We sell 1:5 scale radio-controlled cars, petrol and electric, and their spares online, and want our own servo: the geared actuator that turns the steering and works the throttle.
Most will be posted singly to owners who fit them at home.

1. Volume: 20,000 a year.
2. Output at 6 V: 2.94 N m at stall, 1 N m lasting, and 60° in 0.16 s (375°/s) unloaded.
3. Travel: 45° each way for pulses of 1,000 to 2,000 µs, neutral at 1,500. It needs at least 80° each way mechanically, and must not run past its ends.
4. Free play at the output: 1.5° at most.
5. Supply: 4.8 to 6 V from the receiver, about 5 A (30 W) at stall. The lead is at least 250 mm long and ends in the universal three-pole plug for 0.64 mm pins at 2.54 mm pitch, positive in the middle.
6. Arm: it fits the 18-tooth large-scale spline, 7.9 mm across and 6.2 mm exposed, with an M3 screw. Our 25 mm arm pulls sideways with 118 N at stall.
7. Wheels hit kerbs. Everything from the spline to the mounting must survive a knock of 3.73 N m from outside, also at the ends of travel.
8. Mounting: a tray opening of 67 × 31 mm, with four screws in 5.5 mm spacers on 75 × 18 mm, each hole open to the nearer end by a 3.3 mm slot. Keep within 46 mm below the tray's top face, 26 mm above it and 92 mm overall length.
9. Mass: 210 g at most with the lead.
10. Use is outdoors at -10 to 60 °C, in mud, spray, fuel and oil. We claim no immersion rating.
11. It must survive a 1 m drop in its carton.
12. Stripped gears and wet electronics bring most returns. Our bench must be able to open a servo with hand tools, change gears and close it again.
13. The maker is a small-drives firm. In house or at regular suppliers it has die casting, electronics assembly, metal powder parts, stamping, machining and gear cutting, heat treatment, plating, and plastics and rubber moulding.

---

**What the car asks of the shaft**

The worst cases are these:
- Stall with the 25 mm arm: 2.94 N m and 118 N sideways.
- A knock through the same arm: 3.73 N m and 3.73 / 0.025 = 149 N.
- Holding 1 N m in 60 °C air.

**Fitting 226:1 into a 30 mm wide body**

1. *Motor upright at one end, output at the other.* A motor lying flat would need a bevel or crown mesh. A motor under the output would take the place where the angle is best measured. Upright, a 24 × 27 mm can fits between the side walls and all axes are parallel.

2. *A brushed 6 V motor.* It gives 19 mN m at 5 A and 14,100 rpm. A brushless motor would need six switches and rotor sensing. Holding 1 N m takes 1,000 / 226 = 4.4 mN m, or about 1.2 A at 3.8 mN m per ampere, which does not call for one.

3. *Ratio.* With 69% efficiency assumed, torque needs at least 2.94 / (0.019 × 0.69) = 224. Speed (62.5 rpm) allows at most 14,100 / 62.5 = 225.6 before drag. The train gives 60/12 × 59/13 × 38/10 × 34/13 = 225.5.

4. *Four meshes, not three.* With 34/13 at the output, three meshes would leave 86:1 for two, or 9.3 each. Even a 10-tooth pinion of module 0.4 would then need a 37 mm wheel. Four meshes keep every wheel under 25 mm.

5. *Two pins for three compound gears.* Gears 1 and 3 share the centre pin, 16.45 mm from the output. Gear 2 stands over the motor, 14.4 mm further on. A dome on the deck bridges the motor pinion and carries gear 2's pin, and gear 2 is hat-shaped to cover it.

**Teeth that survive a kerb**

6. Bending stress is force / (width × module × 0.3), at motor stall without losses for the first two meshes and at the knock for the last two:

| Mesh | Force, N | Width × module, mm | Stress, MPa |
|---|---|---|---|
| Motor to gear 1 | 7.9 | 1.6 × 0.4 | 41 |
| Gear 1 to 2 | 36.5 | 2.2 × 0.4 | 138 |
| Gear 2 to 3 | 125 | 3.5 × 0.6 | 198 |
| Gear 3 to output | 313 | 6 × 0.7 | 248 |

   The first two wheels can be brass, which yields near 310 MPa. The third is tempered 42CrMo4. The three pinions they carry and the output gear are case-hardened 16MnCr5. Sintered gears would suit the volume, but pores weaken small teeth under repeated knocks, so all are turned and hobbed.

7. *Pins.* The knock puts 313 / cos 20° = 333 N near the middle of the centre pin's 15 mm span, and 133 N from the third wheel 2 mm below its upper support: (333 × 15 / 4 + 133 × 2 / 2) / 2.65 = about 520 MPa. Hardened 3 mm needle rollers, which yield above 1,500 MPa, take that. Brass seats spread the load into the plastic at three of the four pin ends. The fourth sits directly in the dome.

**Holding the output shaft**

8. A sealed 8 × 14 × 4 ball bearing sits under the spline, and a 6 mm sintered bronze bush 20.7 mm below it. At stall the bearing takes 163 N from the arm and 131 N from the teeth, 294 N if they line up. Between the end stops the knock makes that 372 N, against a static rating of 386 N. A 16 mm bearing would leave 0.8 mm of wall in the 17.6 mm boss.

9. *End stops.* A 4 mm spring pin points down from the output gear, 7.6 mm from the axis, and meets cradled lugs on the deck at ±90°. The knock puts 3.73 / 0.0076 = 491 N on a lug, and as much sideways on the shaft. With lugs under the roof, 15.6 mm above the bush, that push would put 491 × 15.6 / 20.7 = 370 N on the bearing and the arm up to 206 N more, 576 N against a static rating of 386 N. On the deck it acts 4.1 mm above the bush and puts 491 × 4.1 / 20.7 = 97 N on the bearing, 303 N with the arm's, and the bush takes the rest. The first wheel's way in thins each lug to 2.1 mm behind the pin. There the push bends it at about 491 × 2 / 13.8 = 71 MPa, without counting the side wall's help.

10. *Angle.* A 220° potentiometer hangs under the deck on the output's own axis, so no gear play enters the reading. A sliding acetal key joins the two, so the potentiometer carries no side load.

**Keeping mud out and gears in line**

11. *Three case parts, stacked.* Two half-shells split upright would run a seam through the bearing bore and every pin seat. Here the deck is moulded with the middle case. A lip sets the top case across the width, and two tenons near mid-length set it lengthwise, so shrinkage is shared between the ends.

12. *PA6-GF30 for all three.* Die-cast aluminium would carry motor heat away better, but weighs twice as much for the same walls. Side walls are mostly 1.6 to 1.8 mm. The ears are 3.2 mm thick and ribbed.

13. *Nitrile seals, because of fuel and oil.* A 1 mm ring lies on a face at the top joint. A 1.2 mm ring bears outward at the bottom cover, whose 1.5 mm floor would bow under a face seal. Both are squeezed 25%. One ring runs on the shaft, one lies under each case screw, and a grommet is bonded to the lead.

**Wiring**

The flat three-wire lead is 300 mm long. The board carries a microcontroller, a four-MOSFET bridge and a thermistor near the motor. These parts aren't in the model yet; their height must be checked. The motor's tabs are soldered straight into it, and three thin wires go to the potentiometer. No wire crosses a moving joint.

**Making**

- Case parts: injection moulded, with 0.5° of draft on the main walls. The top case parts at the underside of its ears. The middle case has a deep core from below, so its screw channels open inward.
- Gears: turned and hobbed. The three steel pinions are then hardened and ground in the bore and on the stub.
- Motor pinion: brass, turned and hobbed.
- Pin seats: turned brass.
- Drive key: moulded acetal with two side cores.
- Grommet: compression moulded.
- Label and board cushion: die cut.
- Control board: two-layer FR4, etched and reflowed.
- Bought: motor, potentiometer, bearing, bush, pins, screws, rings and plug.

**Assembly**

1. Press the pinions into their wheels, the motor pinion onto its shaft, the stop pin 5.2 mm deep into the output gear from below, and the seats, bush and second pin into the case parts.
2. Solder the sensor wires to the potentiometer, and the lead with its grommet to the board.
3. Fit the potentiometer with its key, then the motor, from below.
4. Solder the sensor wires' other ends, seat the board and grommet, and solder the motor tabs.
5. Lower gear 1 beside the dome, slide it 2 mm under, and insert the centre pin.
6. Fit gear 2, the output gear, then gear 3. Press on the bearing by its inner ring.
7. Grease, add the rings, and slide on the top case by hand.
8. Fit the bottom cover and tighten four 2.5 × 43 screws from below. Calibrate, test and label.

For service, the four screws free both covers, and two slots take a blade to lever off the bottom one. The output gear and gear 3 lift out together, because the bearing overhangs the third wheel.

**Check against the brief**

- Volume: met; moulds and gear cutting suit 20,000 a year.
- Stall torque: to be tested. Speed: not yet met. 0.019 × 225.5 × 0.69 = 2.96 N m and 62.5 rpm leave almost no margin. Speed will fall short, as 62.5 rpm is before gear and seal drag. The motor must be faster with no less torque, within about 5 A.
- 1 N m lasting: to be tested. The winding is estimated at 120 °C when holding. The maker's winding limit is still needed. Sweeping without pause against that load makes the controller ease off, so there the need stays open: the motor must run cooler, or the buyer accept holding only.
- Travel: met mechanically, ±90° against 80°. The pulse response depends on the controller's program, still to be written.
- Free play: to be tested. The teeth alone give 0.43°; with all seats and journals the estimate is 1.1°.
- Supply, lead and plug: met, 5 A × 6 V = 30 W and 300 mm against 250 mm. The plug takes 5 A only for seconds but 3 A lastingly, so the program, still to be written, must cut the current to 3 A after 2 s of stall.
- Arm: met, with 18 teeth, 7.9 mm across and 6.2 mm exposed, and an M3 thread.
- Knock: to be tested, on the bearing, bush, plastic lugs and ears. At the ends of travel the bearing takes 97 + 206 = 303 N against a static rating of 386 N. Between the stops it has 4% in hand. First, the loads on lugs, bush and ears must be set against the strength of damp PA6-GF30 at 60 °C.
- Mounting: 41.3 mm below the tray face (46 allowed), 22.7 mm above (26) and 83.2 mm long (92), all met, as are the 5.5 mm holes on 75 × 18 mm with 3.3 mm slots. The foot is 66.2 × 30.6 mm, but the lead's guard makes the length 69.2 mm, so the servo tilts in lead first. That is to be tested in the thickest tray; if it catches, the guard must be shortened.
- Mass: about 180 g against 210 g, met; to be weighed.
- Mud, fuel and temperature: to be tested.
- Carton drop: to be tested, with an eye on the slotted ears. The carton has still to be designed, to keep them clear of its walls.
- Opening and gear change: met for the output gear and the three compound gears, with a screwdriver and a blade. A spare output gear comes with its bearing and stop pin pressed on. The motor pinion comes with the motor, which has to be unsoldered; the buyer has yet to say if the bench may do that.
- Gear centres depend on moulded seats. The moulds are cut steel-safe and trimmed after first shots.

design.py (build123d, millimetres) builds the pieces and their assembly, and ends with product, the parts list, where each made piece names the folder of its shop programs. Its other words: bodies: what moves as one, the first standing still; joins: how the copies of a body hold; joints: a tree, each at 0 in the pose drawn; flexible: thin and springy; stops: copies that meet at the end of a range; couples: gears, screws, belts and cables; cables: drawn only; order: each copy with the way it comes from, and how far; show: about six seconds of the product at work; yearly: how many are made in a year; spec: the ratings, loads, sizes and flows of such a product; drives: what moves each axis; tools: tool points with their payload; tolerances: datums, sizes and fits that matter, by piece. Part 1 of 2:

FILE: design.py
"""Large-scale digital RC servo: three-part nylon case, four spur meshes, 18-tooth output spline."""
import math
from typing import NamedTuple

from build123d import *


# ---- Case, outside
LENGTH, WIDTH, CORNER = 66, 30, 2.3
MIDDLE_L = 65.6  # at the seam; its draft brings the foot to 66.2, which tilts lead first into a 67 x 31 tray
DRAFT, SHUT_OFF = 0.5, 3
RIM_Z, SEAM_Z, STEP_Z, ROOF_Z, BOSS_Z = 1.2, 36, 48, 53.5, 57.8
SEAM_GAP, EDGE_R, RIM_R, BLEND_R = 0.1, 0.3, 0.6, 0.5
STEP_L = 6.6
STEP_X = LENGTH / 2 - STEP_L
EAR_Z, EAR_T, EAR_SPAN = 41.3, 3.2, 83.2
EAR_HOLE, EAR_SLOT, EAR_PITCH = 5.5, 3.3, (75, 18)  # 1:5 servo tray, four screws with spacers
EAR_RIB_W, EAR_RIB_H = 2.8, 1.7
PAD_INSET, PAD_H, PAD_R = 1, 0.7, 1.3
PLATEAU_X, PLATEAU_Y, RAMP_X = (-4.4, 25), (-13.7, 5.7), 20.5
PLATEAU_H, PLATEAU_R, PLATEAU_LEAN, PLATEAU_GAP = 1, 2, 10, 0.7
OUTPUT_X, BOSS_D, CROWN_D, CROWN_H, SHAFT_HOLE = -18.6, 17.6, 14, 0.15, 8.2
LABEL, LABEL_AT, LABEL_T, LABEL_R = (13.8, 15), (8.4, -3.8), 0.1, 0.5

# ---- Case, inside
WALL, TOP_WALL, FLOOR, RIB_T, ROOT_R = 1.8, 1.6, 1.5, 1.2, 0.4
LEAD_IN, PRESS, PLASTIC_PRESS, PUSH_FIT, PLAY, ROOM = 0.3, 0.04, 0.06, 0.02, 0.1, 0.25
SEAT_BAND, SEAT_POSITION = 0.055, 0.17  # plus or minus on each moulded seat's size, and its zone as measured from the centre pin's
DECK_Z = 33.3
UNDER_DECK = DECK_Z - WALL
# The lip sets the top case across the width only. Its ends stand clear, and two tenons near mid-length set it lengthwise, whatever the two mouldings shrink.
LIP, GEAR_ROOM, LIP_R, LIP_T, LIP_H = (62.2, 26.6), (62.7, 26.7), 1.5, 1.1, 2
TENON_X, TENON_W, TENON_PLAY = -10.4, 1.5, 0.03
LIP_Z = SEAM_Z + LIP_H
CORD, CORD_GAP, GROOVE_W = 1, 0.75, 1.25  # face seal under the top case, squeezed 25%
TOP_SEAL_Z = SEAM_Z + SEAM_GAP - CORD_GAP
COVER_CORD, COVER_CORD_GAP, COVER_SEAL_Z, COVER_Z = 1.2, 0.9, 3.4, 4.9  # radial seal round the cover, squeezed 25%
REBATE, REBATE_R, COVER_LIP_T = (64.2, 28.2), 3.1, 1
PRY_W, PRY_H, PRY_Y = 5, 0.8, 9  # slots for a blade
POCKET_Y, PARTITION_Z, BULKHEAD_X, LEDGE_X, LEDGE_Y = 9.5, 7, -9.5, -23, 10.9
CUSHION, CUSHION_T, CUSHION_R = (12, 20), 2, 1  # squeezed 30% under the board
SCREW_PITCH, SCREW_SEAT_Z, SCREW_CLEAR, SCREW_PILOT, SCREW_POCKET = (58, 22), 2.1, 2.9, 2.2, 5.1
SCREW_CLOSE, SCREW_CORD, SCREW_CORD_GAP, SCREW_GROOVE_D = 2.7, 0.6, 0.48, 4
POST_R, TOP_POST_R, COVER_POST_R, CHANNEL_D, CHANNEL_MOUTH = 3, 2.4, 3.8, 3.4, 0.6
CASE_SCREW, MOTOR_SCREW, POT_SCREW = (2.5, 43, 4.8, 2.1), (2.5, 4, 5, 2.1), (2.2, 8, 4.2, 1.8)  # thread, length, head across and high


# ---- Gear train, 20 degree involute, 226:1
class Teeth(NamedTuple):
    module: float
    count: int
    shift: float
    backlash: float

    @property
    def pitch_d(self):
        return self.module * self.count

    @property
    def tip_d(self):
        return self.module * (self.count + 2 + 2 * self.shift)

    @property
    def root_d(self):
        return self.module * (self.count - 2.5 + 2 * self.shift)


PRESSURE_ANGLE = 20
MOTOR_PINION, WHEEL_1 = Teeth(0.4, 12, 0.4, 0.02), Teeth(0.4, 60, -0.4, 0.07)
PINION_1, WHEEL_2 = Teeth(0.4, 13, 0.3, 0.02), Teeth(0.4, 59, -0.3, 0.07)
PINION_2, WHEEL_3 = Teeth(0.6, 10, 0.4, 0.02), Teeth(0.6, 38, -0.4, 0.05)
PINION_3, OUTPUT_WHEEL = Teeth(0.7, 13, 0.3, 0.02), Teeth(0.7, 34, -0.3, 0.03)
WHEEL_1_W, WHEEL_2_W, WHEEL_3_W, OUTPUT_W, MOTOR_PINION_W = 1.6, 2.2, 3.5, 6, 3.5
HUB_1_D, HUB_2_D, HUB_3_D, HUB_EDGE = 5, 6, 9, 0.15  # the wheels' holes, into which the pinions' shortened teeth are pressed
STAR_PLAY, STAR_SINK = 0.02, 120  # the third wheel's star hole: play on each flank, angle of its countersinks
GEAR_1_Z, GEAR_GAP, END_PLAY, GEAR_EDGE = 34.8, 0.5, 0.25, 0.1
GEAR_1_SLIDE = 2  # the first gear goes down beside the dome and slides this far under it
HAT_D, HAT_BORE, HAT_WEB = 15, 12, 2.7
DOME_D, DOME_Z, DOME_ROOF, DOME_OPEN, DOME_BOSS_D = 11.2, 38, 1.6, 1.9, 6.2
# The gear pins are DIN 5402-3 needle rollers, never over size or length. The gear bores allow for closing as the pinions are pressed into their wheels.
PIN_D, GEAR_BORE, CENTRE_PIN_L, SECOND_PIN_L, PIN_TOP_Z, PIN_FLOAT = 3, 3.03, 21.8, 13.8, 53, 0.35
SEAT_D, SEAT_L, SEAT_BORE, SEAT_FLANGE_D, SEAT_FLANGE_T, SEAT_BOSS_D = 7, 2.4, 3.01, 7.8, 0.3, 10.4
CENTRE_X = OUTPUT_X + (OUTPUT_WHEEL.pitch_d + PINION_3.pitch_d) / 2
MOTOR_X = CENTRE_X + (WHEEL_1.pitch_d + MOTOR_PINION.pitch_d) / 2
GEAR_2_Z = GEAR_1_Z + WHEEL_1_W + GEAR_GAP
GEAR_3_Z = GEAR_2_Z + WHEEL_2_W + GEAR_GAP
HAT_Z = GEAR_3_Z + OUTPUT_W
WHEEL_3_Z = HAT_Z + GEAR_GAP
STACK_Z = WHEEL_3_Z + WHEEL_3_W
DECK_SEAT_Z = GEAR_1_Z - SEAT_FLANGE_T
TOP_SEAT_Z = STACK_Z + END_PLAY + SEAT_FLANGE_T
CENTRE_PIN_Z = PIN_TOP_Z - CENTRE_PIN_L
SECOND_PIN_Z = PIN_TOP_Z - SECOND_PIN_L

# ---- Output shaft
SPLINE, SPLINE_D, SPLINE_Z, SPLINE_EDGE = Teeth(0.4, 18, 1, 0.03), 7.9, 64, 0.2  # 18-tooth large-scale servo spline, with stub teeth that pass the bearing
ARM_THREAD, ARM_PITCH, ARM_SINK = 3, 0.5, 3.6  # M3 for the arm's screw
ARM_THREAD_L, ARM_HOLE_L = 6, 8
# MR148, static rating 386 N; stall and the pull of a 25 mm arm together put 290 N on it
BEARING_BORE, BEARING_D, BEARING_W, BEARING_RING, BEARING_Z = 8, 14, 4, 0.8, 51
BEARING_FIT, BEARING_SLIP, SHIELD_SINK, BEARING_MOUTH_Z = 0.005, 0.03, 0.2, 50.5  # tight on a k5 seat, and sliding in the case
NECK_D, NECK_Z, SHOULDER_D = 6.8, 55.4, 8.8  # the ground neck is the seal's track and lets the hob run out
SHAFT_CORD, SEAL_BORE, SEAL_TOP_Z = 1.2, 8.8, 57
FOOT_Z, FOOT_D, COLLAR_D = 27.2, 5.97, 7.6  # lower journal
BUSH_BORE, BUSH_D, BUSH_L, BUSH_FLANGE_D, BUSH_FLANGE_T, TUBE_D = 6, 8, 3, 10, 1, 11.4
BLADE_D, BLADE_T, BLADE_L = 5.4, 2, 3  # turns the drive key
TRAVEL, STOP_R, STOP_LUG_T, STOP_LUG_Y, STOP_CRADLE = 90, 7.6, 5, 6.2, 1.4
LUG_CORE, LUG_CORE_Y = (2.4, 2), 11.1
STOP_PIN_D, STOP_PIN_L, STOP_PIN_WALL, STOP_PIN_SLOT = 4, 10, 0.8, 0.4

# ---- Motor, potentiometer and board
VOLTS, STALL_AMPS = 6, 5
MOTOR_D, MOTOR_L, MOTOR_BOSS_D, MOTOR_BOSS_H, MOTOR_SCREW_PITCH, MOTOR_TAP_L = 24, 27, 8, 1.6, 17, 3
MOTOR_SHAFT_D, MOTOR_SHAFT_L, MOTOR_KNURL_D = 2, 6, 2.05
MOTOR_SINK, MOTOR_SINK_D = 0.3, 5.4
MAGNET_BORE, ARMATURE_D, ARMATURE_L, COMMUTATOR_D, MOTOR_FRONT, MOTOR_BACK = 16.6, 16, 16, 4, 4, 2
MOTOR_TAB, MOTOR_TAB_X, MOTOR_TAB_PITCH, MOTOR_TAB_HOLE = (1.8, 0.4, 2.2), -2, 16, 2  # off centre, so that the motor fits one way
POT_Z, POT_D, POT_H, POT_PILOT_D, POT_PILOT_H, POT_EAR_W, POT_EAR_T = 20.8, 14, 5.5, 8.2, 1.2, 5, 1.2
POT_SHAFT_D, POT_SHAFT_L, POT_ROTOR_D, POT_ROTOR_Z = 3, 4.7, 10, (-4, -2)
POT_SCREW_PITCH, POT_SCREW_PILOT, POT_SCREW_CLEAR, POT_BOSS_D = 19, 1.9, 2.6, 4.8
POT_LUG, POT_LUG_AT, POT_LUG_PITCH = (0.4, 1.2, 2.5), (-3, -2.5), 2.54
KEY_D, KEY_WEB, FORK_W, PRONG_T, PRONG_L, PRONG_LIP, PRONG_GRIP = 7.2, 1.1, 4, 0.9, 3.2, 0.4, 0.08
KEY_Z = POT_Z + POT_SHAFT_L + KEY_WEB / 2
BOARD, BOARD_T, BOARD_Z, BOARD_NOTCH_R, BOARD_HOLE = (59.8, 23.8), 1.2, 2.9, 4.2, 9
LEAD_PAD_X, LEAD_PAD_PITCH, LEAD_HOLE, POT_PAD_AT, POT_HOLE = -27, 2.2, 1.1, (-23.5, -7), 0.7
BOARD_TOP = BOARD_Z + BOARD_T
LEAD_PADS = [(LEAD_PAD_X, k * LEAD_PAD_PITCH) for k in (-1, 0, 1)]  # signal, plus, ground
POT_PADS = [(POT_PAD_AT[0], POT_PAD_AT[1] + k * POT_LUG_PITCH) for k in (-1, 0, 1)]  # plus, wiper, ground
MOTOR_PADS = [(MOTOR_X + MOTOR_TAB_X, k * MOTOR_TAB_PITCH / 2) for k in (-1, 1)]

# ---- Lead
WIRE_D = 1.6  # 22 AWG, three side by side
SENSOR_WIRE_D, SENSOR_LOOP_X, SENSOR_LOOP_Z, SENSOR_LOOP_R = 0.9, -14.5, 7.5, 3.1
PLUG_PITCH, PLUG_PIN = 2.54, 0.64  # universal (JR) servo plug
PLUG, PLUG_BEVEL, PLUG_NOSE, PLUG_WINDOW, PLUG_AT = (14, 7.9, 2.6), 0.5, 1, (3, 1.2), (-92, -52)
CONTACT, CONTACT_DEPTH = (10, 1.7, 1.7), 6
NOTCH_W, NOTCH_H, GROMMET_LIP, GROMMET_NOSE, GROMMET_SQUEEZE, GROMMET_FOOT = 7.6, 2.8, 1, 3, 0.4, 0.8
LEAD_WEB, LEAD_GRIP = 0.6, 0.2  # the grommet is tight on the wires
LEAD_Z = COVER_Z + NOTCH_H / 2
GROMMET_X = -MIDDLE_L / 2 - (SEAM_Z - LEAD_Z) * math.tan(math.radians(DRAFT))
# x, y, z, heading and twist along the lead, which is 300 long
LEAD_PATH = [(-44, -0.5, 4.6, 186, 0), (-53, -1.5, 4, 187, 0), (-61, -2.7, 3.6, 189, 5), (-69, -4.1, 3.2, 192, 20), (-80, -6.6, 2.8, 186, 55),
             (-90, -6.1, 2.6, 173, 100), (-103, -4.6, 2.4, 177, 125), (-112, -4.7, 2.2, 182, 140)]
LEAD_PATH += [(-135, -5.5, 1, 182, 180), (-175, -8, 1, 190, 180), (-195, -30, 1, 270, 180), (-170, -52, 1, 360, 180), (-108, -52, 1, 360, 180)]

LOW = (Align.CENTER, Align.CENTER, Align.MIN)
HIGH = (Align.CENTER, Align.CENTER, Align.MAX)
SIDES = (-1, 1)


# ---------------------------------------------------------------- features
def lean(height, angle=DRAFT):
    return height * math.tan(math.radians(angle))


def level(z):
    return Plane.XY.offset(z)


def hanging(z):
    return Plane((0, 0, z), x_dir=(1, 0, 0), z_dir=(0, 0, -1))


def corners(pitch):
    return [(i * pitch[0] / 2, j * pitch[1] / 2) for i in SIDES for j in SIDES]


def grown(size, by):
    return tuple(s + 2 * by for s in size)


def slab(size, radius, z0, z1, at=(0, 0), taper=DRAFT, edge=0):
    """A rounded block, full size at z0, that narrows toward z1; edge rounds its far rim."""
    up = z1 > z0
    base = level(z0) if up else hanging(z0)
    with BuildPart(mode=Mode.PRIVATE) as block:
        with BuildSketch(base):
            with Locations((at[0], at[1] if up else -at[1])):
                RectangleRounded(*size, radius) if radius else Rectangle(*size)
        extrude(amount=abs(z1 - z0))
        if taper:
            draft(block.faces().filter_by(Axis.Z, reverse=True), base, taper)
        if edge:
            fillet(block.edges().group_by(Axis.Z)[-1 if up else 0], edge)
    return block.part


def turned(outline, at=(0, 0)):
    """A body of revolution about an upright axis, from its (radius, z) outline."""
    with BuildPart(mode=Mode.PRIVATE) as body:
        with BuildSketch(Plane.XZ.offset(-at[1])):
            with BuildLine():
                Polyline([(at[0] + r, z) for r, z in outline], close=True)
            make_face()
        revolve(axis=Axis((*at, 0), (0, 0, 1)))
    return body.part


def edged(outline):
    """Breaks those corners of a (radius, z) outline that carry a chamfer as a third figure."""
    points = []
    for k, (r, z, *size) in enumerate(outline):
        if not size:
            points.append((r, z))
            continue
        for nr, nz, *_ in (outline[k - 1], outline[(k + 1) % len(outline)]):
            share = size[0] / math.hypot(nr - r, nz - z)
            points.append((r + (nr - r) * share, z + (nz - z) * share))
    return points


def post(d, z0, z1, at=(0, 0), taper=DRAFT):
    """A round post, d across at z0, that narrows toward z1."""
    return turned([(0, z0), (d / 2, z0), (d / 2 - lean(abs(z1 - z0), taper), z1), (0, z1)], at)


def bore(d, z0, z1, at=(0, 0), taper=0):
    """The room of a hole with a lead-in at z0."""
    way = math.copysign(1, z1 - z0)
    return turned([(0, z0), (d / 2 + LEAD_IN, z0), (d / 2, z0 + way * LEAD_IN), (d / 2 - lean(abs(z1 - z0), taper), z1), (0, z1)], at)


def seat_room(z, end_z, x):
    """The hole for a pin seat, which enters at z, and behind it the pocket for the pin's end."""
    way, hole, pocket, edge = math.copysign(1, end_z - z), (SEAT_D - PLASTIC_PRESS) / 2, PIN_D / 2 + PLAY, LEAD_IN / 2
    floor_z = z + way * (SEAT_L + PLAY)
    return turned(edged([(0, z), (hole + edge, z), (hole, z + way * edge), (hole, floor_z, LEAD_IN), (pocket, floor_z), (pocket, end_z, LEAD_IN), (0, end_z)]), (x, 0))


def polar(r, angle):
    return r * math.cos(angle), r * math.sin(angle)


def corner_posts(radius, z0, z1):
    """Four drafted blocks that fill the corners round the case screws and reach radius beyond them at z0."""
    return [slab((3 * radius, 3 * radius), radius, z0, z1, at=[v + math.copysign(radius / 2, v) for v in screw]) for screw in corners(SCREW_PITCH)]


# ---------------------------------------------------------------- top case
def roof_pad():
    """The L-shaped pad that wraps round the label plateau."""
    x0, x1, y1 = PAD_INSET - LENGTH / 2, STEP_X - PAD_INSET, WIDTH / 2 - PAD_INSET
    xn, yn = PLATEAU_X[0] - PLATEAU_GAP, PLATEAU_Y[1] + PLATEAU_GAP
    with BuildPart(mode=Mode.PRIVATE) as pad:
        with BuildSketch(level(ROOF_Z)) as plan:
            Polygon((x0, -y1), (xn, -y1), (xn, yn), (x1, yn), (x1, y1), (x0, y1), align=None)
            fillet(plan.vertices().sort_by_distance((xn, yn, 0))[1:], PAD_R)
            fillet(plan.vertices().sort_by_distance((xn, yn, 0))[0], PLATEAU_R + PLATEAU_GAP)
        extrude(amount=PAD_H)
        fillet(pad.edges().group_by(Axis.Z)[-1], EDGE_R)
    return pad.part


def ear_blends():
    """The end walls run into the ears with a radius."""
    ear_top = EAR_Z + EAR_T
    with BuildPart(mode=Mode.PRIVATE) as blends:
        add(slab((LENGTH, WIDTH), CORNER, EAR_Z, STEP_Z - TOP_WALL))
        add(slab((EAR_SPAN, 2 * WIDTH), 0, EAR_Z, ear_top, taper=0))
        fillet(blends.faces().filter_by(Plane.XY).sort_by(Axis.Z)[1].inner_wires()[0].edges(), BLEND_R)
        add(slab((EAR_SPAN - CORNER, WIDTH - EDGE_R), 0, EAR_Z, STEP_Z), mode=Mode.INTERSECT)
    return blends.part


def ear_ribs():
    """One rib runs over both ears, bevelled at its tips."""
    ear_top, tip = EAR_Z + EAR_T, EAR_SPAN / 2 - lean(EAR_T)
    with BuildPart(mode=Mode.PRIVATE) as rib:
        with BuildSketch(Plane.XZ):
            Polygon((-tip, ear_top), (tip, ear_top), (tip - EAR_RIB_H, ear_top + EAR_RIB_H), (EAR_RIB_H - tip, ear_top + EAR_RIB_H), align=None)
        extrude(amount=EAR_RIB_W / 2, both=True)
        fillet(rib.edges().filter_by(Axis.X).group_by(Axis.Z)[-1], EDGE_R)
    return rib.part


def plateau():
    """The raised field under the label, which ramps down toward the step."""
    (x0, x1), (y0, y1) = PLATEAU_X, PLATEAU_Y
    with BuildPart(mode=Mode.PRIVATE) as field:
        with BuildSketch(level(ROOF_Z)) as plan:
            Polygon((x0, y0), (STEP_X, y0), (STEP_X, y1), (x0, y1), align=None)
            fillet(plan.vertices().sort_by_distance((x0, y1, 0))[0], PLATEAU_R)
            fillet(plan.vertices().sort_by_distance((x0, y0, 0))[0], PLATEAU_R / 2)
        extrude(amount=PLATEAU_H, taper=PLATEAU_LEAN)
        with BuildSketch(Plane.XZ):
            Polygon((OUTPUT_X, ROOF_Z), (x1, ROOF_Z), (RAMP_X, ROOF_Z + PLATEAU_H), (OUTPUT_X, ROOF_Z + PLATEAU_H), align=None)
        extrude(amount=WIDTH, both=True, mode=Mode.INTERSECT)
    return field.part


def gear_room():
    """The hollow of the top case."""
    mouth_z, ceiling, radius = SEAM_Z + SEAM_GAP, ROOF_Z - TOP_WALL, LIP_R + PLAY
    tenon = grown((TENON_W, 2 * LIP_T), lean(ceiling - SEAM_Z - LIP_H / 2))
    with BuildPart(mode=Mode.PRIVATE) as room:
        add(slab(GEAR_ROOM, radius, LIP_Z, STEP_Z - TOP_WALL, edge=ROOT_R))
        add(slab((GEAR_ROOM[0] - STEP_L, GEAR_ROOM[1]), radius, LIP_Z, ceiling, at=(-STEP_L / 2, 0)))
        # screw posts, bearing boss and pin bosses hang from the ceiling
        add(corner_posts(TOP_POST_R + lean(ROOF_Z - LIP_Z), ROOF_Z, LIP_Z), mode=Mode.SUBTRACT)
        add(post(BEARING_D + 2 * WALL, ceiling, BEARING_MOUTH_Z, (OUTPUT_X, 0)), mode=Mode.SUBTRACT)
        add([post(SEAT_BOSS_D, ceiling, TOP_SEAT_Z, (x, 0)) for x in (CENTRE_X, MOTOR_X)], mode=Mode.SUBTRACT)
        fillet(room.edges().group_by(Axis.Z)[-1], ROOT_R)
        # register for the lip, with the two tenons
        add(slab(GEAR_ROOM, radius, mouth_z, LIP_Z, taper=0))
        add([slab(tenon, 0, ceiling, mouth_z + ROOM, at=(TENON_X, side * LIP[1] / 2)) for side in SIDES], mode=Mode.SUBTRACT)
    return room.part


def bearing_room():
    """The bearing's seat with a shoulder for its outer ring alone, the seal's bore and the shaft's hole."""
    seat, seal, relief = (BEARING_D + BEARING_SLIP) / 2, SEAL_BORE / 2, (BEARING_BORE + BEARING_D) / 4
    mouth, shoulder_z = seat + LEAD_IN, BEARING_Z + BEARING_W + END_PLAY
    relief_z = shoulder_z + SHIELD_SINK
    return turned(edged([(0, BEARING_MOUTH_Z), (mouth, BEARING_MOUTH_Z), (seat, BEARING_MOUTH_Z + LEAD_IN),
                         (seat, shoulder_z), (relief + SHIELD_SINK, shoulder_z), (relief, relief_z), (seal, relief_z, LEAD_IN), (seal, SEAL_TOP_Z),
                         (SHAFT_HOLE / 2, SEAL_TOP_Z), (SHAFT_HOLE / 2, BOSS_Z), (0, BOSS_Z)]), (OUTPUT_X, 0))


def make_top_case():
    ear_top, rim_z = EAR_Z + EAR_T, BOSS_Z - CROWN_H
    hole, boss = EAR_HOLE / 2, BOSS_D / 2
    with BuildPart() as case:
        # skirt, step and tower, all drafted from the underside of the ears
        add(slab((LENGTH, WIDTH), CORNER, EAR_Z, SEAM_Z + SEAM_GAP))
        add(slab((LENGTH, WIDTH), CORNER, EAR_Z, STEP_Z, edge=EDGE_R))
        add(slab((LENGTH - STEP_L, WIDTH), CORNER, EAR_Z, ROOF_Z, at=(-STEP_L / 2, 0), edge=EDGE_R))
        # ears with their ribs and open holes
        add(slab((EAR_SPAN, WIDTH), CORNER, EAR_Z, ear_top))
        add(ear_blends())
        add(ear_ribs())
        for x, y in corners(EAR_PITCH):
            add(turned([(0, EAR_Z), (hole, EAR_Z), (hole + lean(EAR_T), ear_top - EDGE_R / 2), (hole + EDGE_R / 2, ear_top), (0, ear_top)], (x, y)), mode=Mode.SUBTRACT)
            add(slab((2 * EAR_HOLE, EAR_SLOT), 0, ear_top, EAR_Z, at=(x + math.copysign(EAR_HOLE, x), y)), mode=Mode.SUBTRACT)
        # raised pads and the output boss
        add(roof_pad())
        add(plateau())
        add(slab((2 * STEP_L, WIDTH - 2 * PAD_INSET), PAD_R, STEP_Z, STEP_Z + PAD_H, at=(STEP_X - PAD_INSET, 0), edge=EDGE_R))
        add(turned([(0, ROOF_Z), (boss + lean(BOSS_Z - ROOF_Z, 2 * DRAFT), ROOF_Z), (boss, rim_z - CROWN_H), (boss - CROWN_H, rim_z),
                    (CROWN_D / 2, rim_z), (CROWN_D / 2, BOSS_Z), (0, BOSS_Z)], (OUTPUT_X, 0)))
        # gear room, bearing seat, holes for the pin seats and screw pilots
        add(gear_room(), mode=Mode.SUBTRACT)
        add(bearing_room(), mode=Mode.SUBTRACT)
        add([seat_room(TOP_SEAT_Z, PIN_TOP_Z + PIN_FLOAT, x) for x in (CENTRE_X, MOTOR_X)], mode=Mode.SUBTRACT)
        add([bore(SCREW_PILOT, LIP_Z, (STEP_Z if x > 0 else ROOF_Z) - TOP_WALL, (x, y), DRAFT) for x, y in corners(SCREW_PITCH)], mode=Mode.SUBTRACT)
    return case.part


# ---------------------------------------------------------------- middle case and bottom cover
def middle_size(z):
    """Outside length and width of the middle case at height z."""
    return grown((MIDDLE_L, WIDTH), lean(SEAM_Z - z))


def well(size, rim_z, floor_z, post_r, lugs=()):
    """The hollow inside a lip, between the four screw posts and any lugs."""
    with BuildPart(mode=Mode.PRIVATE) as room:
        add(slab(size, LIP_R, rim_z, floor_z))
        add([*corner_posts(post_r, floor_z, rim_z), *lugs], mode=Mode.SUBTRACT)
        fillet(room.edges().group_by(Axis.Z)[0], ROOT_R)
    return room.part


def end_notches(outward=WALL):
    """The drafted notches in the foot of the end wall: one for the grommet, and beside it, below the seal, two to lever the cover off."""
    with BuildPart(mode=Mode.PRIVATE) as notches:
        with BuildSketch(Plane.YZ.offset(2 * WALL - MIDDLE_L / 2)):
            for y, width, top in ((0, NOTCH_W, COVER_Z + NOTCH_H), *((side * PRY_Y, PRY_W, RIM_Z + SEAM_GAP + PRY_H) for side in SIDES)):
                mouth = width / 2 + lean(top - RIM_Z, SHUT_OFF)
                Polygon((y - mouth, RIM_Z), (y + mouth, RIM_Z), (y + width / 2, top), (y - width / 2, top), align=None)
        extrude(amount=-2 * WALL - outward)
    return notches.part


RIB_ROOT = RIB_T + lean(UNDER_DECK - COVER_Z)
POCKET_R = MOTOR_D / 2 + ROOM
POCKET_RIB_X = math.sqrt((POCKET_R + RIB_ROOT / 2) ** 2 - POCKET_Y ** 2)


def motor_pocket():
    """Two cross walls that tie the side walls to each other, and bulge round the motor to steady it and take its heat."""
    with BuildPart(mode=Mode.PRIVATE) as pocket:
        add(post(2 * (POCKET_R + RIB_ROOT), UNDER_DECK, PARTITION_Z, (MOTOR_X, 0)))
        add(slab((2 * POCKET_RIB_X, WIDTH), 0, PARTITION_Z, UNDER_DECK, at=(MOTOR_X, 0), taper=0), mode=Mode.SUBTRACT)
        add([slab((RIB_ROOT, WIDTH), 0, UNDER_DECK, COVER_Z, at=(MOTOR_X + side * POCKET_RIB_X, 0)) for side in SIDES])
    return pocket.part


def motor_room():
    """The hollow under the deck."""
    rib = (RIB_ROOT, WIDTH / 2 - LEDGE_Y + ROOM)
    with BuildPart(mode=Mode.PRIVATE) as room:
        add(slab(grown(middle_size(COVER_Z), -WALL), LIP_R, COVER_Z, UNDER_DECK))
        # screw posts, motor pocket, two more pairs of ribs, and the bulkhead that holds the side walls in against the cover's seal
        add(corner_posts(POST_R, UNDER_DECK, COVER_Z), mode=Mode.SUBTRACT)
        add(motor_pocket(), mode=Mode.SUBTRACT)
        add([slab(rib, 0, UNDER_DECK, COVER_Z, at=(x, side * (WIDTH - rib[1]) / 2)) for x in (LEDGE_X, BULKHEAD_X) for side in SIDES], mode=Mode.SUBTRACT)
        add(slab((RIB_ROOT, WIDTH), 0, UNDER_DECK, PARTITION_Z, at=(BULKHEAD_X, 0)), mode=Mode.SUBTRACT)
        # tube for the bush, the potentiometer's two screw bosses and the rib that ties them
        add(post(TUBE_D, UNDER_DECK, POT_Z, (OUTPUT_X, 0)), mode=Mode.SUBTRACT)
        add([post(POT_BOSS_D, UNDER_DECK, POT_Z, (OUTPUT_X, side * POT_SCREW_PITCH / 2)) for side in SIDES], mode=Mode.SUBTRACT)
        add(slab((RIB_T, WIDTH), 0, UNDER_DECK, POT_Z + RIB_T, at=(OUTPUT_X, 0)), mode=Mode.SUBTRACT)
        fillet(room.edges().group_by(Axis.Z)[-1], ROOT_R)
        # the floor under the centre pin, and the motor's bore
        add(post(SEAT_D + RIB_T, UNDER_DECK, CENTRE_PIN_Z - RIB_T, (CENTRE_X, 0)), mode=Mode.SUBTRACT)
        add(post(2 * (POCKET_R + RIB_ROOT - RIB_T), COVER_Z, UNDER_DECK, (MOTOR_X, 0)))
    return room.part


def dome():
    """Bridges the motor pinion, is open toward the first wheel and carries the second pin."""
    top = DOME_Z + DOME_ROOF
    with BuildPart(mode=Mode.PRIVATE) as bridge:
        add(post(DOME_D, DECK_Z, top, (MOTOR_X, 0), taper=2 * DRAFT))
        add(slab((DOME_D, 2 * DOME_D), 0, DECK_Z, top, at=(MOTOR_X - DOME_OPEN + DOME_D / 2, 0)), mode=Mode.INTERSECT)
        add(post(DOME_BOSS_D, DOME_Z, HAT_Z - HAT_WEB, (MOTOR_X, 0)))
    return bridge.part


def dome_room():
    """The pilot for the motor's boss and the room for its pinion."""
    r = (MOTOR_BOSS_D + PUSH_FIT) / 2
    return turned([(0, UNDER_DECK), (r + LEAD_IN, UNDER_DECK), (r, UNDER_DECK + LEAD_IN), (r, DECK_Z), (r - lean(DOME_Z - DECK_Z, SHUT_OFF), DOME_Z), (0, DOME_Z)], (MOTOR_X, 0))


def make_middle_case():
    foot_z, mouth, notch = RIM_Z + SEAM_GAP, POST_R + 2 * ROOT_R + CHANNEL_MOUTH, TENON_W / 2 + TENON_PLAY
    flank = [(notch, SEAM_Z + SEAM_GAP), (notch, LIP_Z - LEAD_IN), (notch + LEAD_IN, LIP_Z)]
    relief_d = WHEEL_1.tip_d + 2 * ROOM
    lug_x = OUTPUT_X + STOP_PIN_D / 2 - STOP_CRADLE + STOP_LUG_T / 2
    lug_l = WIDTH / 2 - STOP_LUG_Y
    with BuildPart() as case:
        add(slab(middle_size(foot_z), CORNER + lean(SEAM_Z - foot_z), foot_z, SEAM_Z))
        # locating lip with the seal's groove round it, and the well over the deck
        with BuildSketch(level(SEAM_Z)):
            RectangleRounded(*LIP, LIP_R)
        extrude(amount=LIP_H)
        chamfer(case.edges().group_by(Axis.Z)[-1], LEAD_IN)
        with BuildSketch(level(TOP_SEAL_Z)):
            RectangleRounded(*grown(LIP, GROOVE_W), LIP_R + GROOVE_W)
            RectangleRounded(*LIP, LIP_R, mode=Mode.SUBTRACT)
        extrude(amount=SEAM_Z - TOP_SEAL_Z, mode=Mode.SUBTRACT)
        # the two stop lugs stand on the deck, as high as the lip
        lugs = [slab((STOP_LUG_T, lug_l), 0, DECK_Z, LIP_Z, at=(lug_x, side * (WIDTH - lug_l) / 2)) for side in SIDES]
        add(well(grown(LIP, -LIP_T), LIP_Z, DECK_Z, POST_R, lugs), mode=Mode.SUBTRACT)
        # reliefs in the well's sides: one along the first wheel's whole way in, one round the second wheel
        with BuildSketch(hanging(LIP_Z)):
            with Locations((CENTRE_X - GEAR_1_SLIDE / 2, 0)):
                SlotCenterToCenter(GEAR_1_SLIDE, relief_d)
        extrude(amount=LIP_Z - GEAR_1_Z + GEAR_GAP - PLAY, taper=DRAFT, mode=Mode.SUBTRACT)
        add(post(relief_d, LIP_Z, GEAR_2_Z - GEAR_GAP + PLAY, (MOTOR_X, 0)), mode=Mode.SUBTRACT)
        # each lug is cored out and has a cradle that spreads the stop pin's load
        add([slab(LUG_CORE, ROOT_R, LIP_Z, DECK_Z, at=(lug_x, side * LUG_CORE_Y)) for side in SIDES], mode=Mode.SUBTRACT)
        add([post(STOP_PIN_D, LIP_Z, DECK_Z + BUSH_FLANGE_T, (OUTPUT_X, side * STOP_R), taper=0) for side in SIDES], mode=Mode.SUBTRACT)
        # notches for the top case's tenons
        with BuildSketch(Plane.XZ):
            with Locations((TENON_X, 0)):
                Polygon(*[(-u, z) for u, z in reversed(flank)], *flank, align=None)
        extrude(amount=WIDTH / 2, both=True, mode=Mode.SUBTRACT)
        # rebate, in which the bottom cover's seal bears outward, its lead-in, the room under the deck and the end wall's notches
        add(slab(REBATE, REBATE_R, foot_z, COVER_Z, taper=0), mode=Mode.SUBTRACT)
        with BuildSketch(level(foot_z)):
            RectangleRounded(*grown(REBATE, LEAD_IN + PLAY), REBATE_R + LEAD_IN + PLAY)
        extrude(amount=4 * LEAD_IN, taper=25, mode=Mode.SUBTRACT)
        add(motor_room(), mode=Mode.SUBTRACT)
        add(end_notches(), mode=Mode.SUBTRACT)
        # each rib ends in a ledge for the board's edge, inside the cover's lip
        with Locations(*[(x, 0, COVER_Z) for x in (LEDGE_X, BULKHEAD_X, MOTOR_X - POCKET_RIB_X, MOTOR_X + POCKET_RIB_X)]), GridLocations(0, LEDGE_Y + BOARD[1] / 2, 1, 2):
            Box(RIB_T - ROOM, BOARD[1] / 2 - LEDGE_Y, COVER_Z - BOARD_TOP, align=HIGH)
        # screw channels, open toward the inside
        for screw in corners(SCREW_PITCH):
            add(post(CHANNEL_D, COVER_Z, UNDER_DECK, screw), mode=Mode.SUBTRACT)
            add(slab((mouth, mouth), 0, COVER_Z, UNDER_DECK, at=[v - math.copysign(mouth / 2 - CHANNEL_MOUTH, v) for v in screw]), mode=Mode.SUBTRACT)
        with Locations(level(LIP_Z)), GridLocations(*SCREW_PITCH, 2, 2):
            Cylinder(SCREW_CLEAR / 2, LIP_Z - UNDER_DECK, align=HIGH, mode=Mode.SUBTRACT)
        # dome with the second pin's hole, and the motor's two screw holes
        add(dome())
        add(dome_room(), mode=Mode.SUBTRACT)
        add(bore(PIN_D - PUSH_FIT, HAT_Z - HAT_WEB, SECOND_PIN_Z, (MOTOR_X, 0)), mode=Mode.SUBTRACT)
        with Locations((MOTOR_X, 0, DECK_Z)), GridLocations(0, MOTOR_SCREW_PITCH, 1, 2):
            CounterBoreHole(SCREW_CLEAR / 2, MOTOR_SINK_D / 2, MOTOR_SINK, WALL)
        # boss for the centre pin's seat, bore for bush and potentiometer, pilots for its screws
        add(post(SEAT_BOSS_D, DECK_Z, DECK_SEAT_Z, (CENTRE_X, 0)))
        add(seat_room(DECK_SEAT_Z, CENTRE_PIN_Z, CENTRE_X), mode=Mode.SUBTRACT)
        add(bore(BUSH_D - PLASTIC_PRESS, DECK_Z, DECK_Z - BUSH_L, (OUTPUT_X, 0)), mode=Mode.SUBTRACT)
        add(bore(POT_PILOT_D + PLAY, POT_Z, DECK_Z - BUSH_L, (OUTPUT_X, 0), DRAFT), mode=Mode.SUBTRACT)
        add([bore(POT_SCREW_PILOT, POT_Z, DECK_Z - RIB_T, (OUTPUT_X, side * POT_SCREW_PITCH / 2), DRAFT) for side in SIDES], mode=Mode.SUBTRACT)
    return case.part


COVER_LIP, COVER_LIP_R = grown(REBATE, -COVER_CORD_GAP), REBATE_R - COVER_CORD_GAP
TONGUE_X = -REBATE[0] / 2 - 2 * GROMMET_FOOT


def make_bottom_cover():
    with BuildPart() as cover:
        add(slab(middle_size(0), CORNER + lean(SEAM_Z), RIM_Z, 0, edge=RIM_R))
        # spigot, and the lip that the seal is stretched round
        with BuildSketch(level(RIM_Z)):
            RectangleRounded(*grown(REBATE, -PLAY), REBATE_R - PLAY)
        extrude(amount=COVER_SEAL_Z - RIM_Z)
        chamfer(cover.edges().group_by(Axis.Z)[-1], LEAD_IN / 2)
        with BuildSketch(level(COVER_SEAL_Z)):
            RectangleRounded(*COVER_LIP, COVER_LIP_R)
        extrude(amount=COVER_Z - COVER_SEAL_Z)
        add(well(grown(COVER_LIP, -COVER_LIP_T), COVER_Z, FLOOR, COVER_POST_R), mode=Mode.SUBTRACT)
        # a tongue closes the notch under the grommet, and rises to back the grommet's foot against the seal
        tongue_l = -COVER_LIP[0] / 2 - TONGUE_X
        for z in (0, COVER_SEAL_Z):
            add(slab((tongue_l, NOTCH_W), 0, RIM_Z, z, at=(TONGUE_X + tongue_l / 2, 0), taper=0))
        add(slab((GROMMET_FOOT, NOTCH_W), 0, COVER_SEAL_Z, COVER_Z, at=(TONGUE_X + GROMMET_FOOT / 2, 0)))
        # counterbores for the case screws, each with a recess for a seal under the head
        with GridLocations(*SCREW_PITCH, 2, 2):
            for d, depth in ((SCREW_POCKET, SCREW_SEAT_Z), (SCREW_GROOVE_D, SCREW_SEAT_Z + SCREW_CORD_GAP), (SCREW_CLOSE, COVER_Z)):
                Cylinder(d / 2, depth, align=LOW, mode=Mode.SUBTRACT)
    return cover.part


def blank(size, radius, thickness):
    with BuildPart() as sheet:
        with BuildSketch():
            RectangleRounded(*size, radius)
        extrude(amount=thickness)
    return sheet.part


def make_label():
    return blank(LABEL, LABEL_R, LABEL_T)


def make_board_cushion():
    """Self-adhesive foam on the cover, which holds the board up against its ledges."""
    return blank(CUSHION, CUSHION_R, CUSHION_T)


def lead_section():
    """Three wires and the webs between them, as they lie in the grommet."""
    with BuildSketch(mode=Mode.PRIVATE) as section:
        with Locations((0, NOTCH_H / 2)):
            Rectangle(2 * WIRE_D, LEAD_WEB)
            with GridLocations(WIRE_D, 0, 3, 1):
                Circle((WIRE_D - LEAD_GRIP) / 2)
    return section.sketch


def make_grommet():
    """Lies in the notch, z = 0 on the cover's lip and x = 0 at the outside of the end wall. It is bonded to the lead, whose pull its inner flange takes to the wall."""
    height, seal_x = NOTCH_H + GROMMET_SQUEEZE, -REBATE[0] / 2 - GROMMET_X
    width = NOTCH_W + 2 * lean(height, SHUT_OFF) + GROMMET_SQUEEZE
    with BuildPart() as grommet:
        with BuildSketch(Plane.YZ):
            Trapezoid(width, height, 90 - SHUT_OFF, align=(Align.CENTER, Align.MIN))
        extrude(amount=WALL)
        # the foot carries the wall on across the notch for the cover's seal to bear on
        with Locations((seal_x, 0)):
            Box(GROMMET_FOOT, width, COVER_Z - COVER_SEAL_Z, align=(Align.MAX, Align.CENTER, Align.MAX))
        # a flange on each side of the wall, the outer one no higher than the nose that guards the lead
        for x, top in ((-GROMMET_LIP / 2, NOTCH_H), (WALL + GROMMET_LIP / 2, NOTCH_H + GROMMET_LIP)):
            add(slab((GROMMET_LIP, NOTCH_W + 2 * GROMMET_LIP), 0, 0, top, at=(x, 0), taper=0))
        with BuildSketch(Plane.YZ) as nose:
            Rectangle(NOTCH_W - GROMMET_LIP, NOTCH_H, align=(Align.CENTER, Align.MIN))
            fillet(nose.vertices().group_by(Axis.Y)[-1], GROMMET_LIP)
        extrude(amount=-GROMMET_NOSE)
        with BuildSketch(Plane.YZ):
            add(lead_section())
        extrude(amount=2 * GROMMET_NOSE, both=True, mode=Mode.SUBTRACT)
    return grommet.part


# ---------------------------------------------------------------- gears
def half_tooth(teeth, r):
    """Half the angle that an involute tooth covers at radius r."""
    alpha = math.radians(PRESSURE_ANGLE)
    thickness = teeth.module * (math.pi / 2 + 2 * teeth.shift * math.tan(alpha)) - teeth.backlash
    beta = math.acos(min(1, teeth.pitch_d / 2 * math.cos(alpha) / r))
    return thickness / teeth.pitch_d + (math.tan(alpha) - alpha) - (math.tan(beta) - beta)


def tooth_gaps(teeth, tip_d=None, gap_on_x=False):
    """The gaps that the hob cuts; a tooth stands on +X unless a gap is to."""
    root, tip, half_pitch = teeth.root_d / 2, (tip_d or teeth.tip_d) / 2, math.pi / teeth.count
    start = max(root, teeth.pitch_d / 2 * math.cos(math.radians(PRESSURE_ANGLE)))
    flank = [polar(r, half_tooth(teeth, r) - half_pitch) for r in (start, (start + tip) / 2, tip + teeth.module / 20)]
    foot = polar(root, half_tooth(teeth, start) - half_pitch)
    with BuildSketch(mode=Mode.PRIVATE) as gap:
        with BuildLine():
            if start > root:
                Line(foot, flank[0])
            ThreePointArc(*flank)
            Line(flank[2], (tip + teeth.module, 0))
            mirror(about=Plane.XZ)
            Line(foot, (foot[0], -foot[1]))
        make_face()
    with BuildSketch(mode=Mode.PRIVATE) as gaps:
        with PolarLocations(0, teeth.count, 0 if gap_on_x else math.degrees(half_pitch)):
            add(gap.sketch)
    return gaps.sketch


def star_outline(teeth, hub_d):
    """The broach for a wheel: the pinion's shortened teeth, tight on their tips, free on their flanks and bevelled for the hob's root fillet."""
    root, tip, bevel = teeth.root_d / 2 + STAR_PLAY, hub_d / 2, teeth.module / 4
    low, high = (half_tooth(teeth, r) + STAR_PLAY / r for r in (root, tip))
    flank = [(tip, high), (root + bevel, low), (root, low + bevel / root)]
    tooth = [*[(r, -a) for r, a in reversed(flank)], (tip, 0), *flank]
    return [polar(r, 2 * math.pi * k / teeth.count + a) for k in range(teeth.count) for r, a in tooth]


def pilot_d(teeth):
    """The drill that opens a wheel for the broach: the next tenth under the pinion's root."""
    return math.floor(teeth.root_d * 10) / 10


# teeth, stub across and long, whole length
PINION_1_SIZES = (PINION_1, HUB_1_D + PRESS, WHEEL_1_W, GEAR_3_Z - GEAR_1_Z)
PINION_2_SIZES = (PINION_2, HUB_2_D + PRESS, HAT_WEB, STACK_Z - HAT_Z + HAT_WEB)
PINION_3_SIZES = (PINION_3, HUB_3_D + PRESS, WHEEL_3_W, STACK_Z - GEAR_3_Z)


def pinion(teeth, stub_d, stub_l, length):
    """z = 0 is the end of the stub."""
    hole, stub, tip = GEAR_BORE / 2, stub_d / 2, teeth.tip_d / 2
    with BuildPart() as gear:
        add(turned(edged([(hole, 0, GEAR_EDGE), (stub, 0, LEAD_IN), (stub, stub_l), (tip, stub_l), (tip, length, GEAR_EDGE), (hole, length, GEAR_EDGE)])))
        with BuildSketch():
            add(tooth_gaps(teeth))
        extrude(amount=length, mode=Mode.SUBTRACT)
    return gear.part


def toothed_disc(teeth, width):
    with BuildPart(mode=Mode.PRIVATE) as disc:
        Cylinder(teeth.tip_d / 2, width, align=LOW)
        with BuildSketch():
            add(tooth_gaps(teeth))
        extrude(amount=width, mode=Mode.SUBTRACT)
    return disc.part


def make_first_pinion():
    return pinion(*PINION_1_SIZES)


def make_second_pinion():
    return pinion(*PINION_2_SIZES)


def make_third_pinion():
    return pinion(*PINION_3_SIZES)


def make_first_wheel():
    """The pinion's hard teeth bite into its reamed hole like a knurl."""
    hole = HUB_1_D / 2
    with BuildPart() as gear:
        add(toothed_disc(WHEEL_1, WHEEL_1_W))
        add(turned([(0, 0), (hole + HUB_EDGE, 0), (hole, HUB_EDGE), (hole, WHEEL_1_W - HUB_EDGE), (hole + HUB_EDGE, WHEEL_1_W), (0, WHEEL_1_W)]), mode=Mode.SUBTRACT)
    return gear.part


def make_second_wheel():
    """Hat-shaped, to cover the dome; it holds its pinion as the first wheel does."""
    hat, recess, hole, top = HAT_D / 2, HAT_BORE / 2, HUB_2_D / 2, HAT_Z - GEAR_2_Z
    with BuildPart() as gear:
        add(toothed_disc(WHEEL_2, WHEEL_2_W))
        add(turned(edged([(0, WHEEL_2_W), (hat + LEAD_IN, WHEEL_2_W), (hat, WHEEL_2_W + LEAD_IN), (hat, top, LEAD_IN), (0, top)])))
        add(turned(edged([(0, 0), (recess + LEAD_IN, 0), (recess, LEAD_IN), (recess, top - HAT_WEB, LEAD_IN / 2), (hole, top - HAT_WEB),
                          (hole, top - HUB_EDGE), (hole + HUB_EDGE, top), (0, top)])), mode=Mode.SUBTRACT)
    return gear.part


def make_third_wheel():
    """Left unhardened, to take its pinion in a star hole; a countersink on each face centres the pinion until its teeth drop in."""
    with BuildPart() as gear:
        add(toothed_disc(WHEEL_3, WHEEL_3_W))
        with Locations(level(WHEEL_3_W), hanging(0)):
            CounterSinkHole(pilot_d(PINION_3) / 2, HUB_3_D / 2 + LEAD_IN, WHEEL_3_W / 2, STAR_SINK)
        with BuildSketch():
            Polygon(*star_outline(PINION_3, HUB_3_D), align=None)
        extrude(amount=WHEEL_3_W, mode=Mode.SUBTRACT)
    return gear.part


def make_motor_pinion():
    hole, tip = MOTOR_SHAFT_D / 2, MOTOR_PINION.tip_d / 2
    with BuildPart() as gear:
        add(turned(edged([(hole, 0, LEAD_IN), (tip, 0, GEAR_EDGE), (tip, MOTOR_PINION_W, GEAR_EDGE), (hole, MOTOR_PINION_W)])))
        with BuildSketch():
            add(tooth_gaps(MOTOR_PINION))
        extrude(amount=MOTOR_PINION_W, mode=Mode.SUBTRACT)
    return gear.part


# heights on the output gear, from its lower end: collar, wheel, bearing seat, neck, spline, top
OUTPUT_LEVELS = tuple(z - FOOT_Z for z in (DECK_Z + BUSH_FLANGE_T, GEAR_3_Z, BEARING_Z, NECK_Z, BOSS_Z, SPLINE_Z))


def make_output_gear():
    collar_z, wheel_z, seat_z, neck_z, spline_z, top = OUTPUT_LEVELS
    foot, collar, tip, shoulder, seat, neck, spline = (d / 2 for d in (FOOT_D, COLLAR_D, OUTPUT_WHEEL.tip_d, SHOULDER_D, BEARING_BORE + BEARING_FIT, NECK_D, SPLINE_D))
    thread, core = ARM_THREAD / 2, (ARM_THREAD - ARM_PITCH) / 2
    with BuildPart() as gear:
        add(turned(edged([(0, 0), (BLADE_D / 2, 0, LEAD_IN), (BLADE_D / 2, BLADE_L), (foot, BLADE_L + LEAD_IN), (foot, collar_z), (collar, collar_z),
                          (collar, wheel_z, LEAD_IN), (tip, wheel_z), (tip, wheel_z + OUTPUT_W),
                          (shoulder, wheel_z + OUTPUT_W, LEAD_IN), (shoulder, seat_z), (seat, seat_z), (seat, neck_z, LEAD_IN), (neck, neck_z), (neck, spline_z),
                          (spline, spline_z), (spline, top, SPLINE_EDGE), (0, top)])))
        # spline and the tapped hole for the arm's screw
        with BuildSketch(level(spline_z)):
            add(tooth_gaps(SPLINE, SPLINE_D, gap_on_x=True))
        extrude(amount=top - spline_z, mode=Mode.SUBTRACT)
        add(turned([(0, top), (ARM_SINK / 2, top), (thread, top - ARM_SINK / 2 + thread), (thread, top - ARM_THREAD_L), (core, top - ARM_THREAD_L),
                    (core, top - ARM_HOLE_L), (0, top - ARM_HOLE_L - lean(core, 20))]), mode=Mode.SUBTRACT)
        # teeth, hole for the stop pin and the two flats of the blade
        with BuildSketch(level(wheel_z)):
            add(tooth_gaps(OUTPUT_WHEEL))
            with Locations((-STOP_R, 0)):
                Circle(STOP_PIN_D / 2)
        extrude(amount=OUTPUT_W, mode=Mode.SUBTRACT)
        with BuildSketch():
            with GridLocations(0, BLADE_T + FOOT_D, 1, 2):
                Rectangle(FOOT_D, FOOT_D)
        extrude(amount=BLADE_L, mode=Mode.SUBTRACT)
    return gear.part


def flanged_sleeve(hole_d, d, length, flange_d, flange_t):
    """z = 0 bears on the case, and the shank points down."""
    hole, shank, flange = hole_d / 2, d / 2, flange_d / 2
    with BuildPart() as sleeve:
        add(turned(edged([(hole, -length), (shank, -length, LEAD_IN), (shank, 0), (flange, 0), (flange, flange_t), (hole, flange_t, LEAD_IN)])))
    return sleeve.part


def make_pin_seat():  # its shank is knurled
    return flanged_sleeve(SEAT_BORE, SEAT_D, SEAT_L, SEAT_FLANGE_D, SEAT_FLANGE_T)


def make_drive_key():
    """An Oldham coupling. The upper fork slides along X on the output gear's blade and the lower one along Y on the potentiometer's,
    so only torque passes; the prongs spring on the blades with about 6 N, which takes out the play."""
    root_z, tip_z, outer, lip = KEY_WEB / 2, KEY_WEB / 2 + PRONG_L, FORK_W / 2, BLADE_T / 2 - PRONG_GRIP
    inner = outer - PRONG_T
    prong = [(inner, root_z), (outer, root_z), (outer - lean(PRONG_L), tip_z), (lip + PRONG_LIP, tip_z), (lip, tip_z - PRONG_LIP), (lip, tip_z - 2 * PRONG_LIP),
             (inner, tip_z - 4 * PRONG_LIP)]
    with BuildPart() as key:
        Cylinder(KEY_D / 2, KEY_WEB)
        for plane, way in ((Plane.YZ, 1), (Plane.XZ, -1)):
            with BuildSketch(plane):
                Polygon(*[(u, way * z) for u, z in prong][::way], align=None)
                mirror(about=Plane.YZ)
            extrude(amount=FORK_W / 2, both=True)
    return key.part


# ---------------------------------------------------------------- board
def board_outline():
    """Notched round the screw posts, with a hole for the motor's rear bearing."""
    with BuildSketch(mode=Mode.PRIVATE) as plan:
        Rectangle(*BOARD)
        with GridLocations(*grown(SCREW_PITCH, BOARD_NOTCH_R), 2, 2):
            RectangleRounded(4 * BOARD_NOTCH_R, 4 * BOARD_NOTCH_R, BOARD_NOTCH_R, mode=Mode.SUBTRACT)
        with Locations((MOTOR_X, 0)):
            Circle(BOARD_HOLE / 2, mode=Mode.SUBTRACT)
    return plan.sketch


def make_control_board():
    with BuildPart() as board:
        with BuildSketch():
            add(board_outline())
        extrude(amount=BOARD_T)
        for pads, d in ((LEAD_PADS, LEAD_HOLE), (POT_PADS, POT_HOLE), (MOTOR_PADS, MOTOR_TAB_HOLE)):
            with Locations(*pads):
                Hole(d / 2)
    return board.part


# ---------------------------------------------------------------- bought parts
RUNNING = 0.02  # radial play inside bought units

def make_motor_can():
    """With its magnets and end bell; z = 0 is the mounting face."""
    can_r, boss, hole, magnets = MOTOR_D / 2, MOTOR_BOSS_D / 2, MOTOR_SHAFT_D / 2 + RUNNING, MAGNET_BORE / 2
    with BuildPart() as can:
        add(turned(edged([(hole, MOTOR_BOSS_H), (boss, MOTOR_BOSS_H, LEAD_IN), (boss, 0), (can_r, 0, 2 * LEAD_IN), (can_r, -MOTOR_L, LEAD_IN), (boss, -MOTOR_L),
                          (boss, -MOTOR_L - MOTOR_BOSS_H, LEAD_IN), (hole, -MOTOR_L - MOTOR_BOSS_H), (hole, MOTOR_BACK - MOTOR_L),
                          (magnets, MOTOR_BACK - MOTOR_L), (magnets, -MOTOR_FRONT), (hole, -MOTOR_FRONT)])))
        with GridLocations(0, MOTOR_SCREW_PITCH, 1, 2):
            Cylinder(MOTOR_SCREW[0] / 2, MOTOR_TAP_L, align=HIGH, mode=Mode.SUBTRACT)
        with Locations((MOTOR_TAB_X, 0, -MOTOR_L)), GridLocations(0, MOTOR_TAB_PITCH, 1, 2):
            Box(*MOTOR_TAB, align=HIGH)
    return can.part


def make_motor_rotor():
    """Knurled shaft, armature and commutator."""
    shaft, knurl, iron, commutator = MOTOR_SHAFT_D / 2, MOTOR_KNURL_D / 2, ARMATURE_D / 2, COMMUTATOR_D / 2
    knurl_z, front, back, end = MOTOR_SHAFT_L - MOTOR_PINION_W, -MOTOR_FRONT - PLAY, MOTOR_BACK - MOTOR_L + PLAY, -MOTOR_L - MOTOR_BOSS_H / 2
    with BuildPart() as rotor:
        add(turned(edged([(0, MOTOR_SHAFT_L), (knurl, MOTOR_SHAFT_L, LEAD_IN), (knurl, knurl_z), (shaft, knurl_z), (shaft, front), (iron, front, commutator),
                          (iron, front - ARMATURE_L, commutator), (commutator, front - ARMATURE_L), (commutator, back), (shaft, back), (shaft, end), (0, end)])))
    return rotor.part


def make_potentiometer_body():
    """z = 0 is the mounting face."""
    low, high = POT_ROTOR_Z
    with BuildPart() as pot:
        Cylinder(POT_D / 2, POT_H, align=HIGH)
        Cylinder(POT_PILOT_D / 2, POT_PILOT_H, align=LOW)
        with BuildSketch():
            SlotCenterToCenter(POT_SCREW_PITCH, POT_EAR_W, rotation=90)
            with GridLocations(0, POT_SCREW_PITCH, 1, 2):
                Circle(POT_SCREW_CLEAR / 2, mode=Mode.SUBTRACT)
        extrude(amount=-POT_EAR_T)
        with Locations((*POT_LUG_AT, -POT_H)), GridLocations(0, POT_LUG_PITCH, 1, 3):
            Box(*POT_LUG, align=HIGH)
        with Locations((0, 0, low - RUNNING)):
            Cylinder(POT_ROTOR_D / 2 + LEAD_IN, high - low + 2 * RUNNING, align=LOW, mode=Mode.SUBTRACT)
            Cylinder(POT_SHAFT_D / 2 + RUNNING, POT_H + POT_PILOT_H, align=LOW, mode=Mode.SUBTRACT)
    return pot.part


def make_potentiometer_shaft():
    """With the disc that carries the wiper."""
    low, high = POT_ROTOR_Z
    with BuildPart() as shaft:
        with Locations((0, 0, low)):
            Cylinder(POT_ROTOR_D / 2, high - low, align=LOW)
            Cylinder(POT_SHAFT_D / 2, POT_PILOT_H - low, align=LOW)
        with BuildSketch(level(POT_PILOT_H)):
            Circle(POT_SHAFT_D / 2)
            Rectangle(BLADE_T, POT_SHAFT_D, mode=Mode.INTERSECT)
        extrude(amount=POT_SHAFT_L - POT_PILOT_H)
    return shaft.part


def make_output_bush():
    return flanged_sleeve(BUSH_BORE, BUSH_D, BUSH_L, BUSH_FLANGE_D, BUSH_FLANGE_T)


def make_bearing_inner_ring():
    hole, rim = BEARING_BORE / 2, BEARING_BORE / 2 + BEARING_RING
    with BuildPart() as ring:
        add(turned(edged([(hole, 0, GEAR_EDGE), (rim, 0), (rim, BEARING_W), (hole, BEARING_W, GEAR_EDGE)])))
    return ring.part


def make_bearing_outer_ring():
    # balls, cage and sunk seals are one body with the ring
    shield, race, rim = BEARING_BORE / 2 + BEARING_RING + RUNNING, BEARING_D / 2 - BEARING_RING, BEARING_D / 2
    with BuildPart() as ring:
        add(turned(edged([(shield, SHIELD_SINK), (race, SHIELD_SINK), (race, 0), (rim, 0, GEAR_EDGE), (rim, BEARING_W, GEAR_EDGE), (race, BEARING_W),
                          (race, BEARING_W - SHIELD_SINK), (shield, BEARING_W - SHIELD_SINK)])))
    return ring.part


def dowel(d, length):
    with BuildPart() as pin:
        Cylinder(d / 2, length, align=LOW)
        chamfer(pin.edges().filter_by(GeomType.CIRCLE), LEAD_IN)
    return pin.part


def make_centre_pin():
    return dowel(PIN_D, CENTRE_PIN_L)


def make_second_pin():
    return dowel(PIN_D, SECOND_PIN_L)


def make_stop_pin():
    """A slotted spring pin as it sits in its hole, with the slot toward the output's axis."""
    with BuildPart() as pin:
        add(dowel(STOP_PIN_D + PRESS, STOP_PIN_L))
        Hole(STOP_PIN_D / 2 - STOP_PIN_WALL)
        Box(STOP_PIN_D, STOP_PIN_SLOT, STOP_PIN_L, align=(Align.MIN, Align.CENTER, Align.MIN), mode=Mode.SUBTRACT)
    return pin.part


def pan_screw(d, length, head_d, head_h, pointed):
    """Pan head with a cross recess; z = 0 bears on the work."""
    shank, head = d / 2, head_d / 2
    tip = [(d / 10, -length), (shank, 0.8 * d - length)] if pointed else [(shank, -length, LEAD_IN)]
    with BuildPart() as screw:
        add(turned(edged([(0, -length), *tip, (shank, 0), (head, 0), (head, head_h), (0, head_h)])))
        fillet(screw.edges().group_by(Axis.Z)[-1], 0.45 * head_h)
        with BuildSketch(level(head_h)):
            Rectangle(d, d / 4)
            Rectangle(d / 4, d)
        extrude(amount=-0.6 * head_h, mode=Mode.SUBTRACT)
    return screw.part


def make_case_screw():
    return pan_screw(*CASE_SCREW, pointed=True)


def make_motor_screw():
    return pan_screw(*MOTOR_SCREW, pointed=False)


def make_potentiometer_screw():
    return pan_screw(*POT_SCREW, pointed=True)


def lip_seal(lip, radius, cord, offset):
    """An O-ring as it lies round a lip, with its middle offset from it."""
    size = grown(lip, offset)
    with BuildPart() as seal:
        with BuildSketch(mode=Mode.PRIVATE) as path:
            RectangleRounded(*size, radius + offset)
        with BuildSketch(Plane.YZ):
            with Locations((size[1] / 2, 0)):
                Circle(cord / 2)
        sweep(path=path.wire())
    return seal.part


def make_case_seal():
    return lip_seal(LIP, LIP_R, CORD, GROOVE_W / 2)


def make_cover_seal():
    return lip_seal(COVER_LIP, COVER_LIP_R, COVER_CORD, COVER_CORD_GAP / 2)


def make_shaft_seal():
    with BuildPart() as seal:
        Torus((NECK_D + SEAL_BORE) / 4, SHAFT_CORD / 2)
    return seal.part


def make_screw_seal():
    with BuildPart() as seal:
        Torus((CASE_SCREW[0] + SCREW_CORD) / 2, SCREW_CORD / 2)
    return seal.part
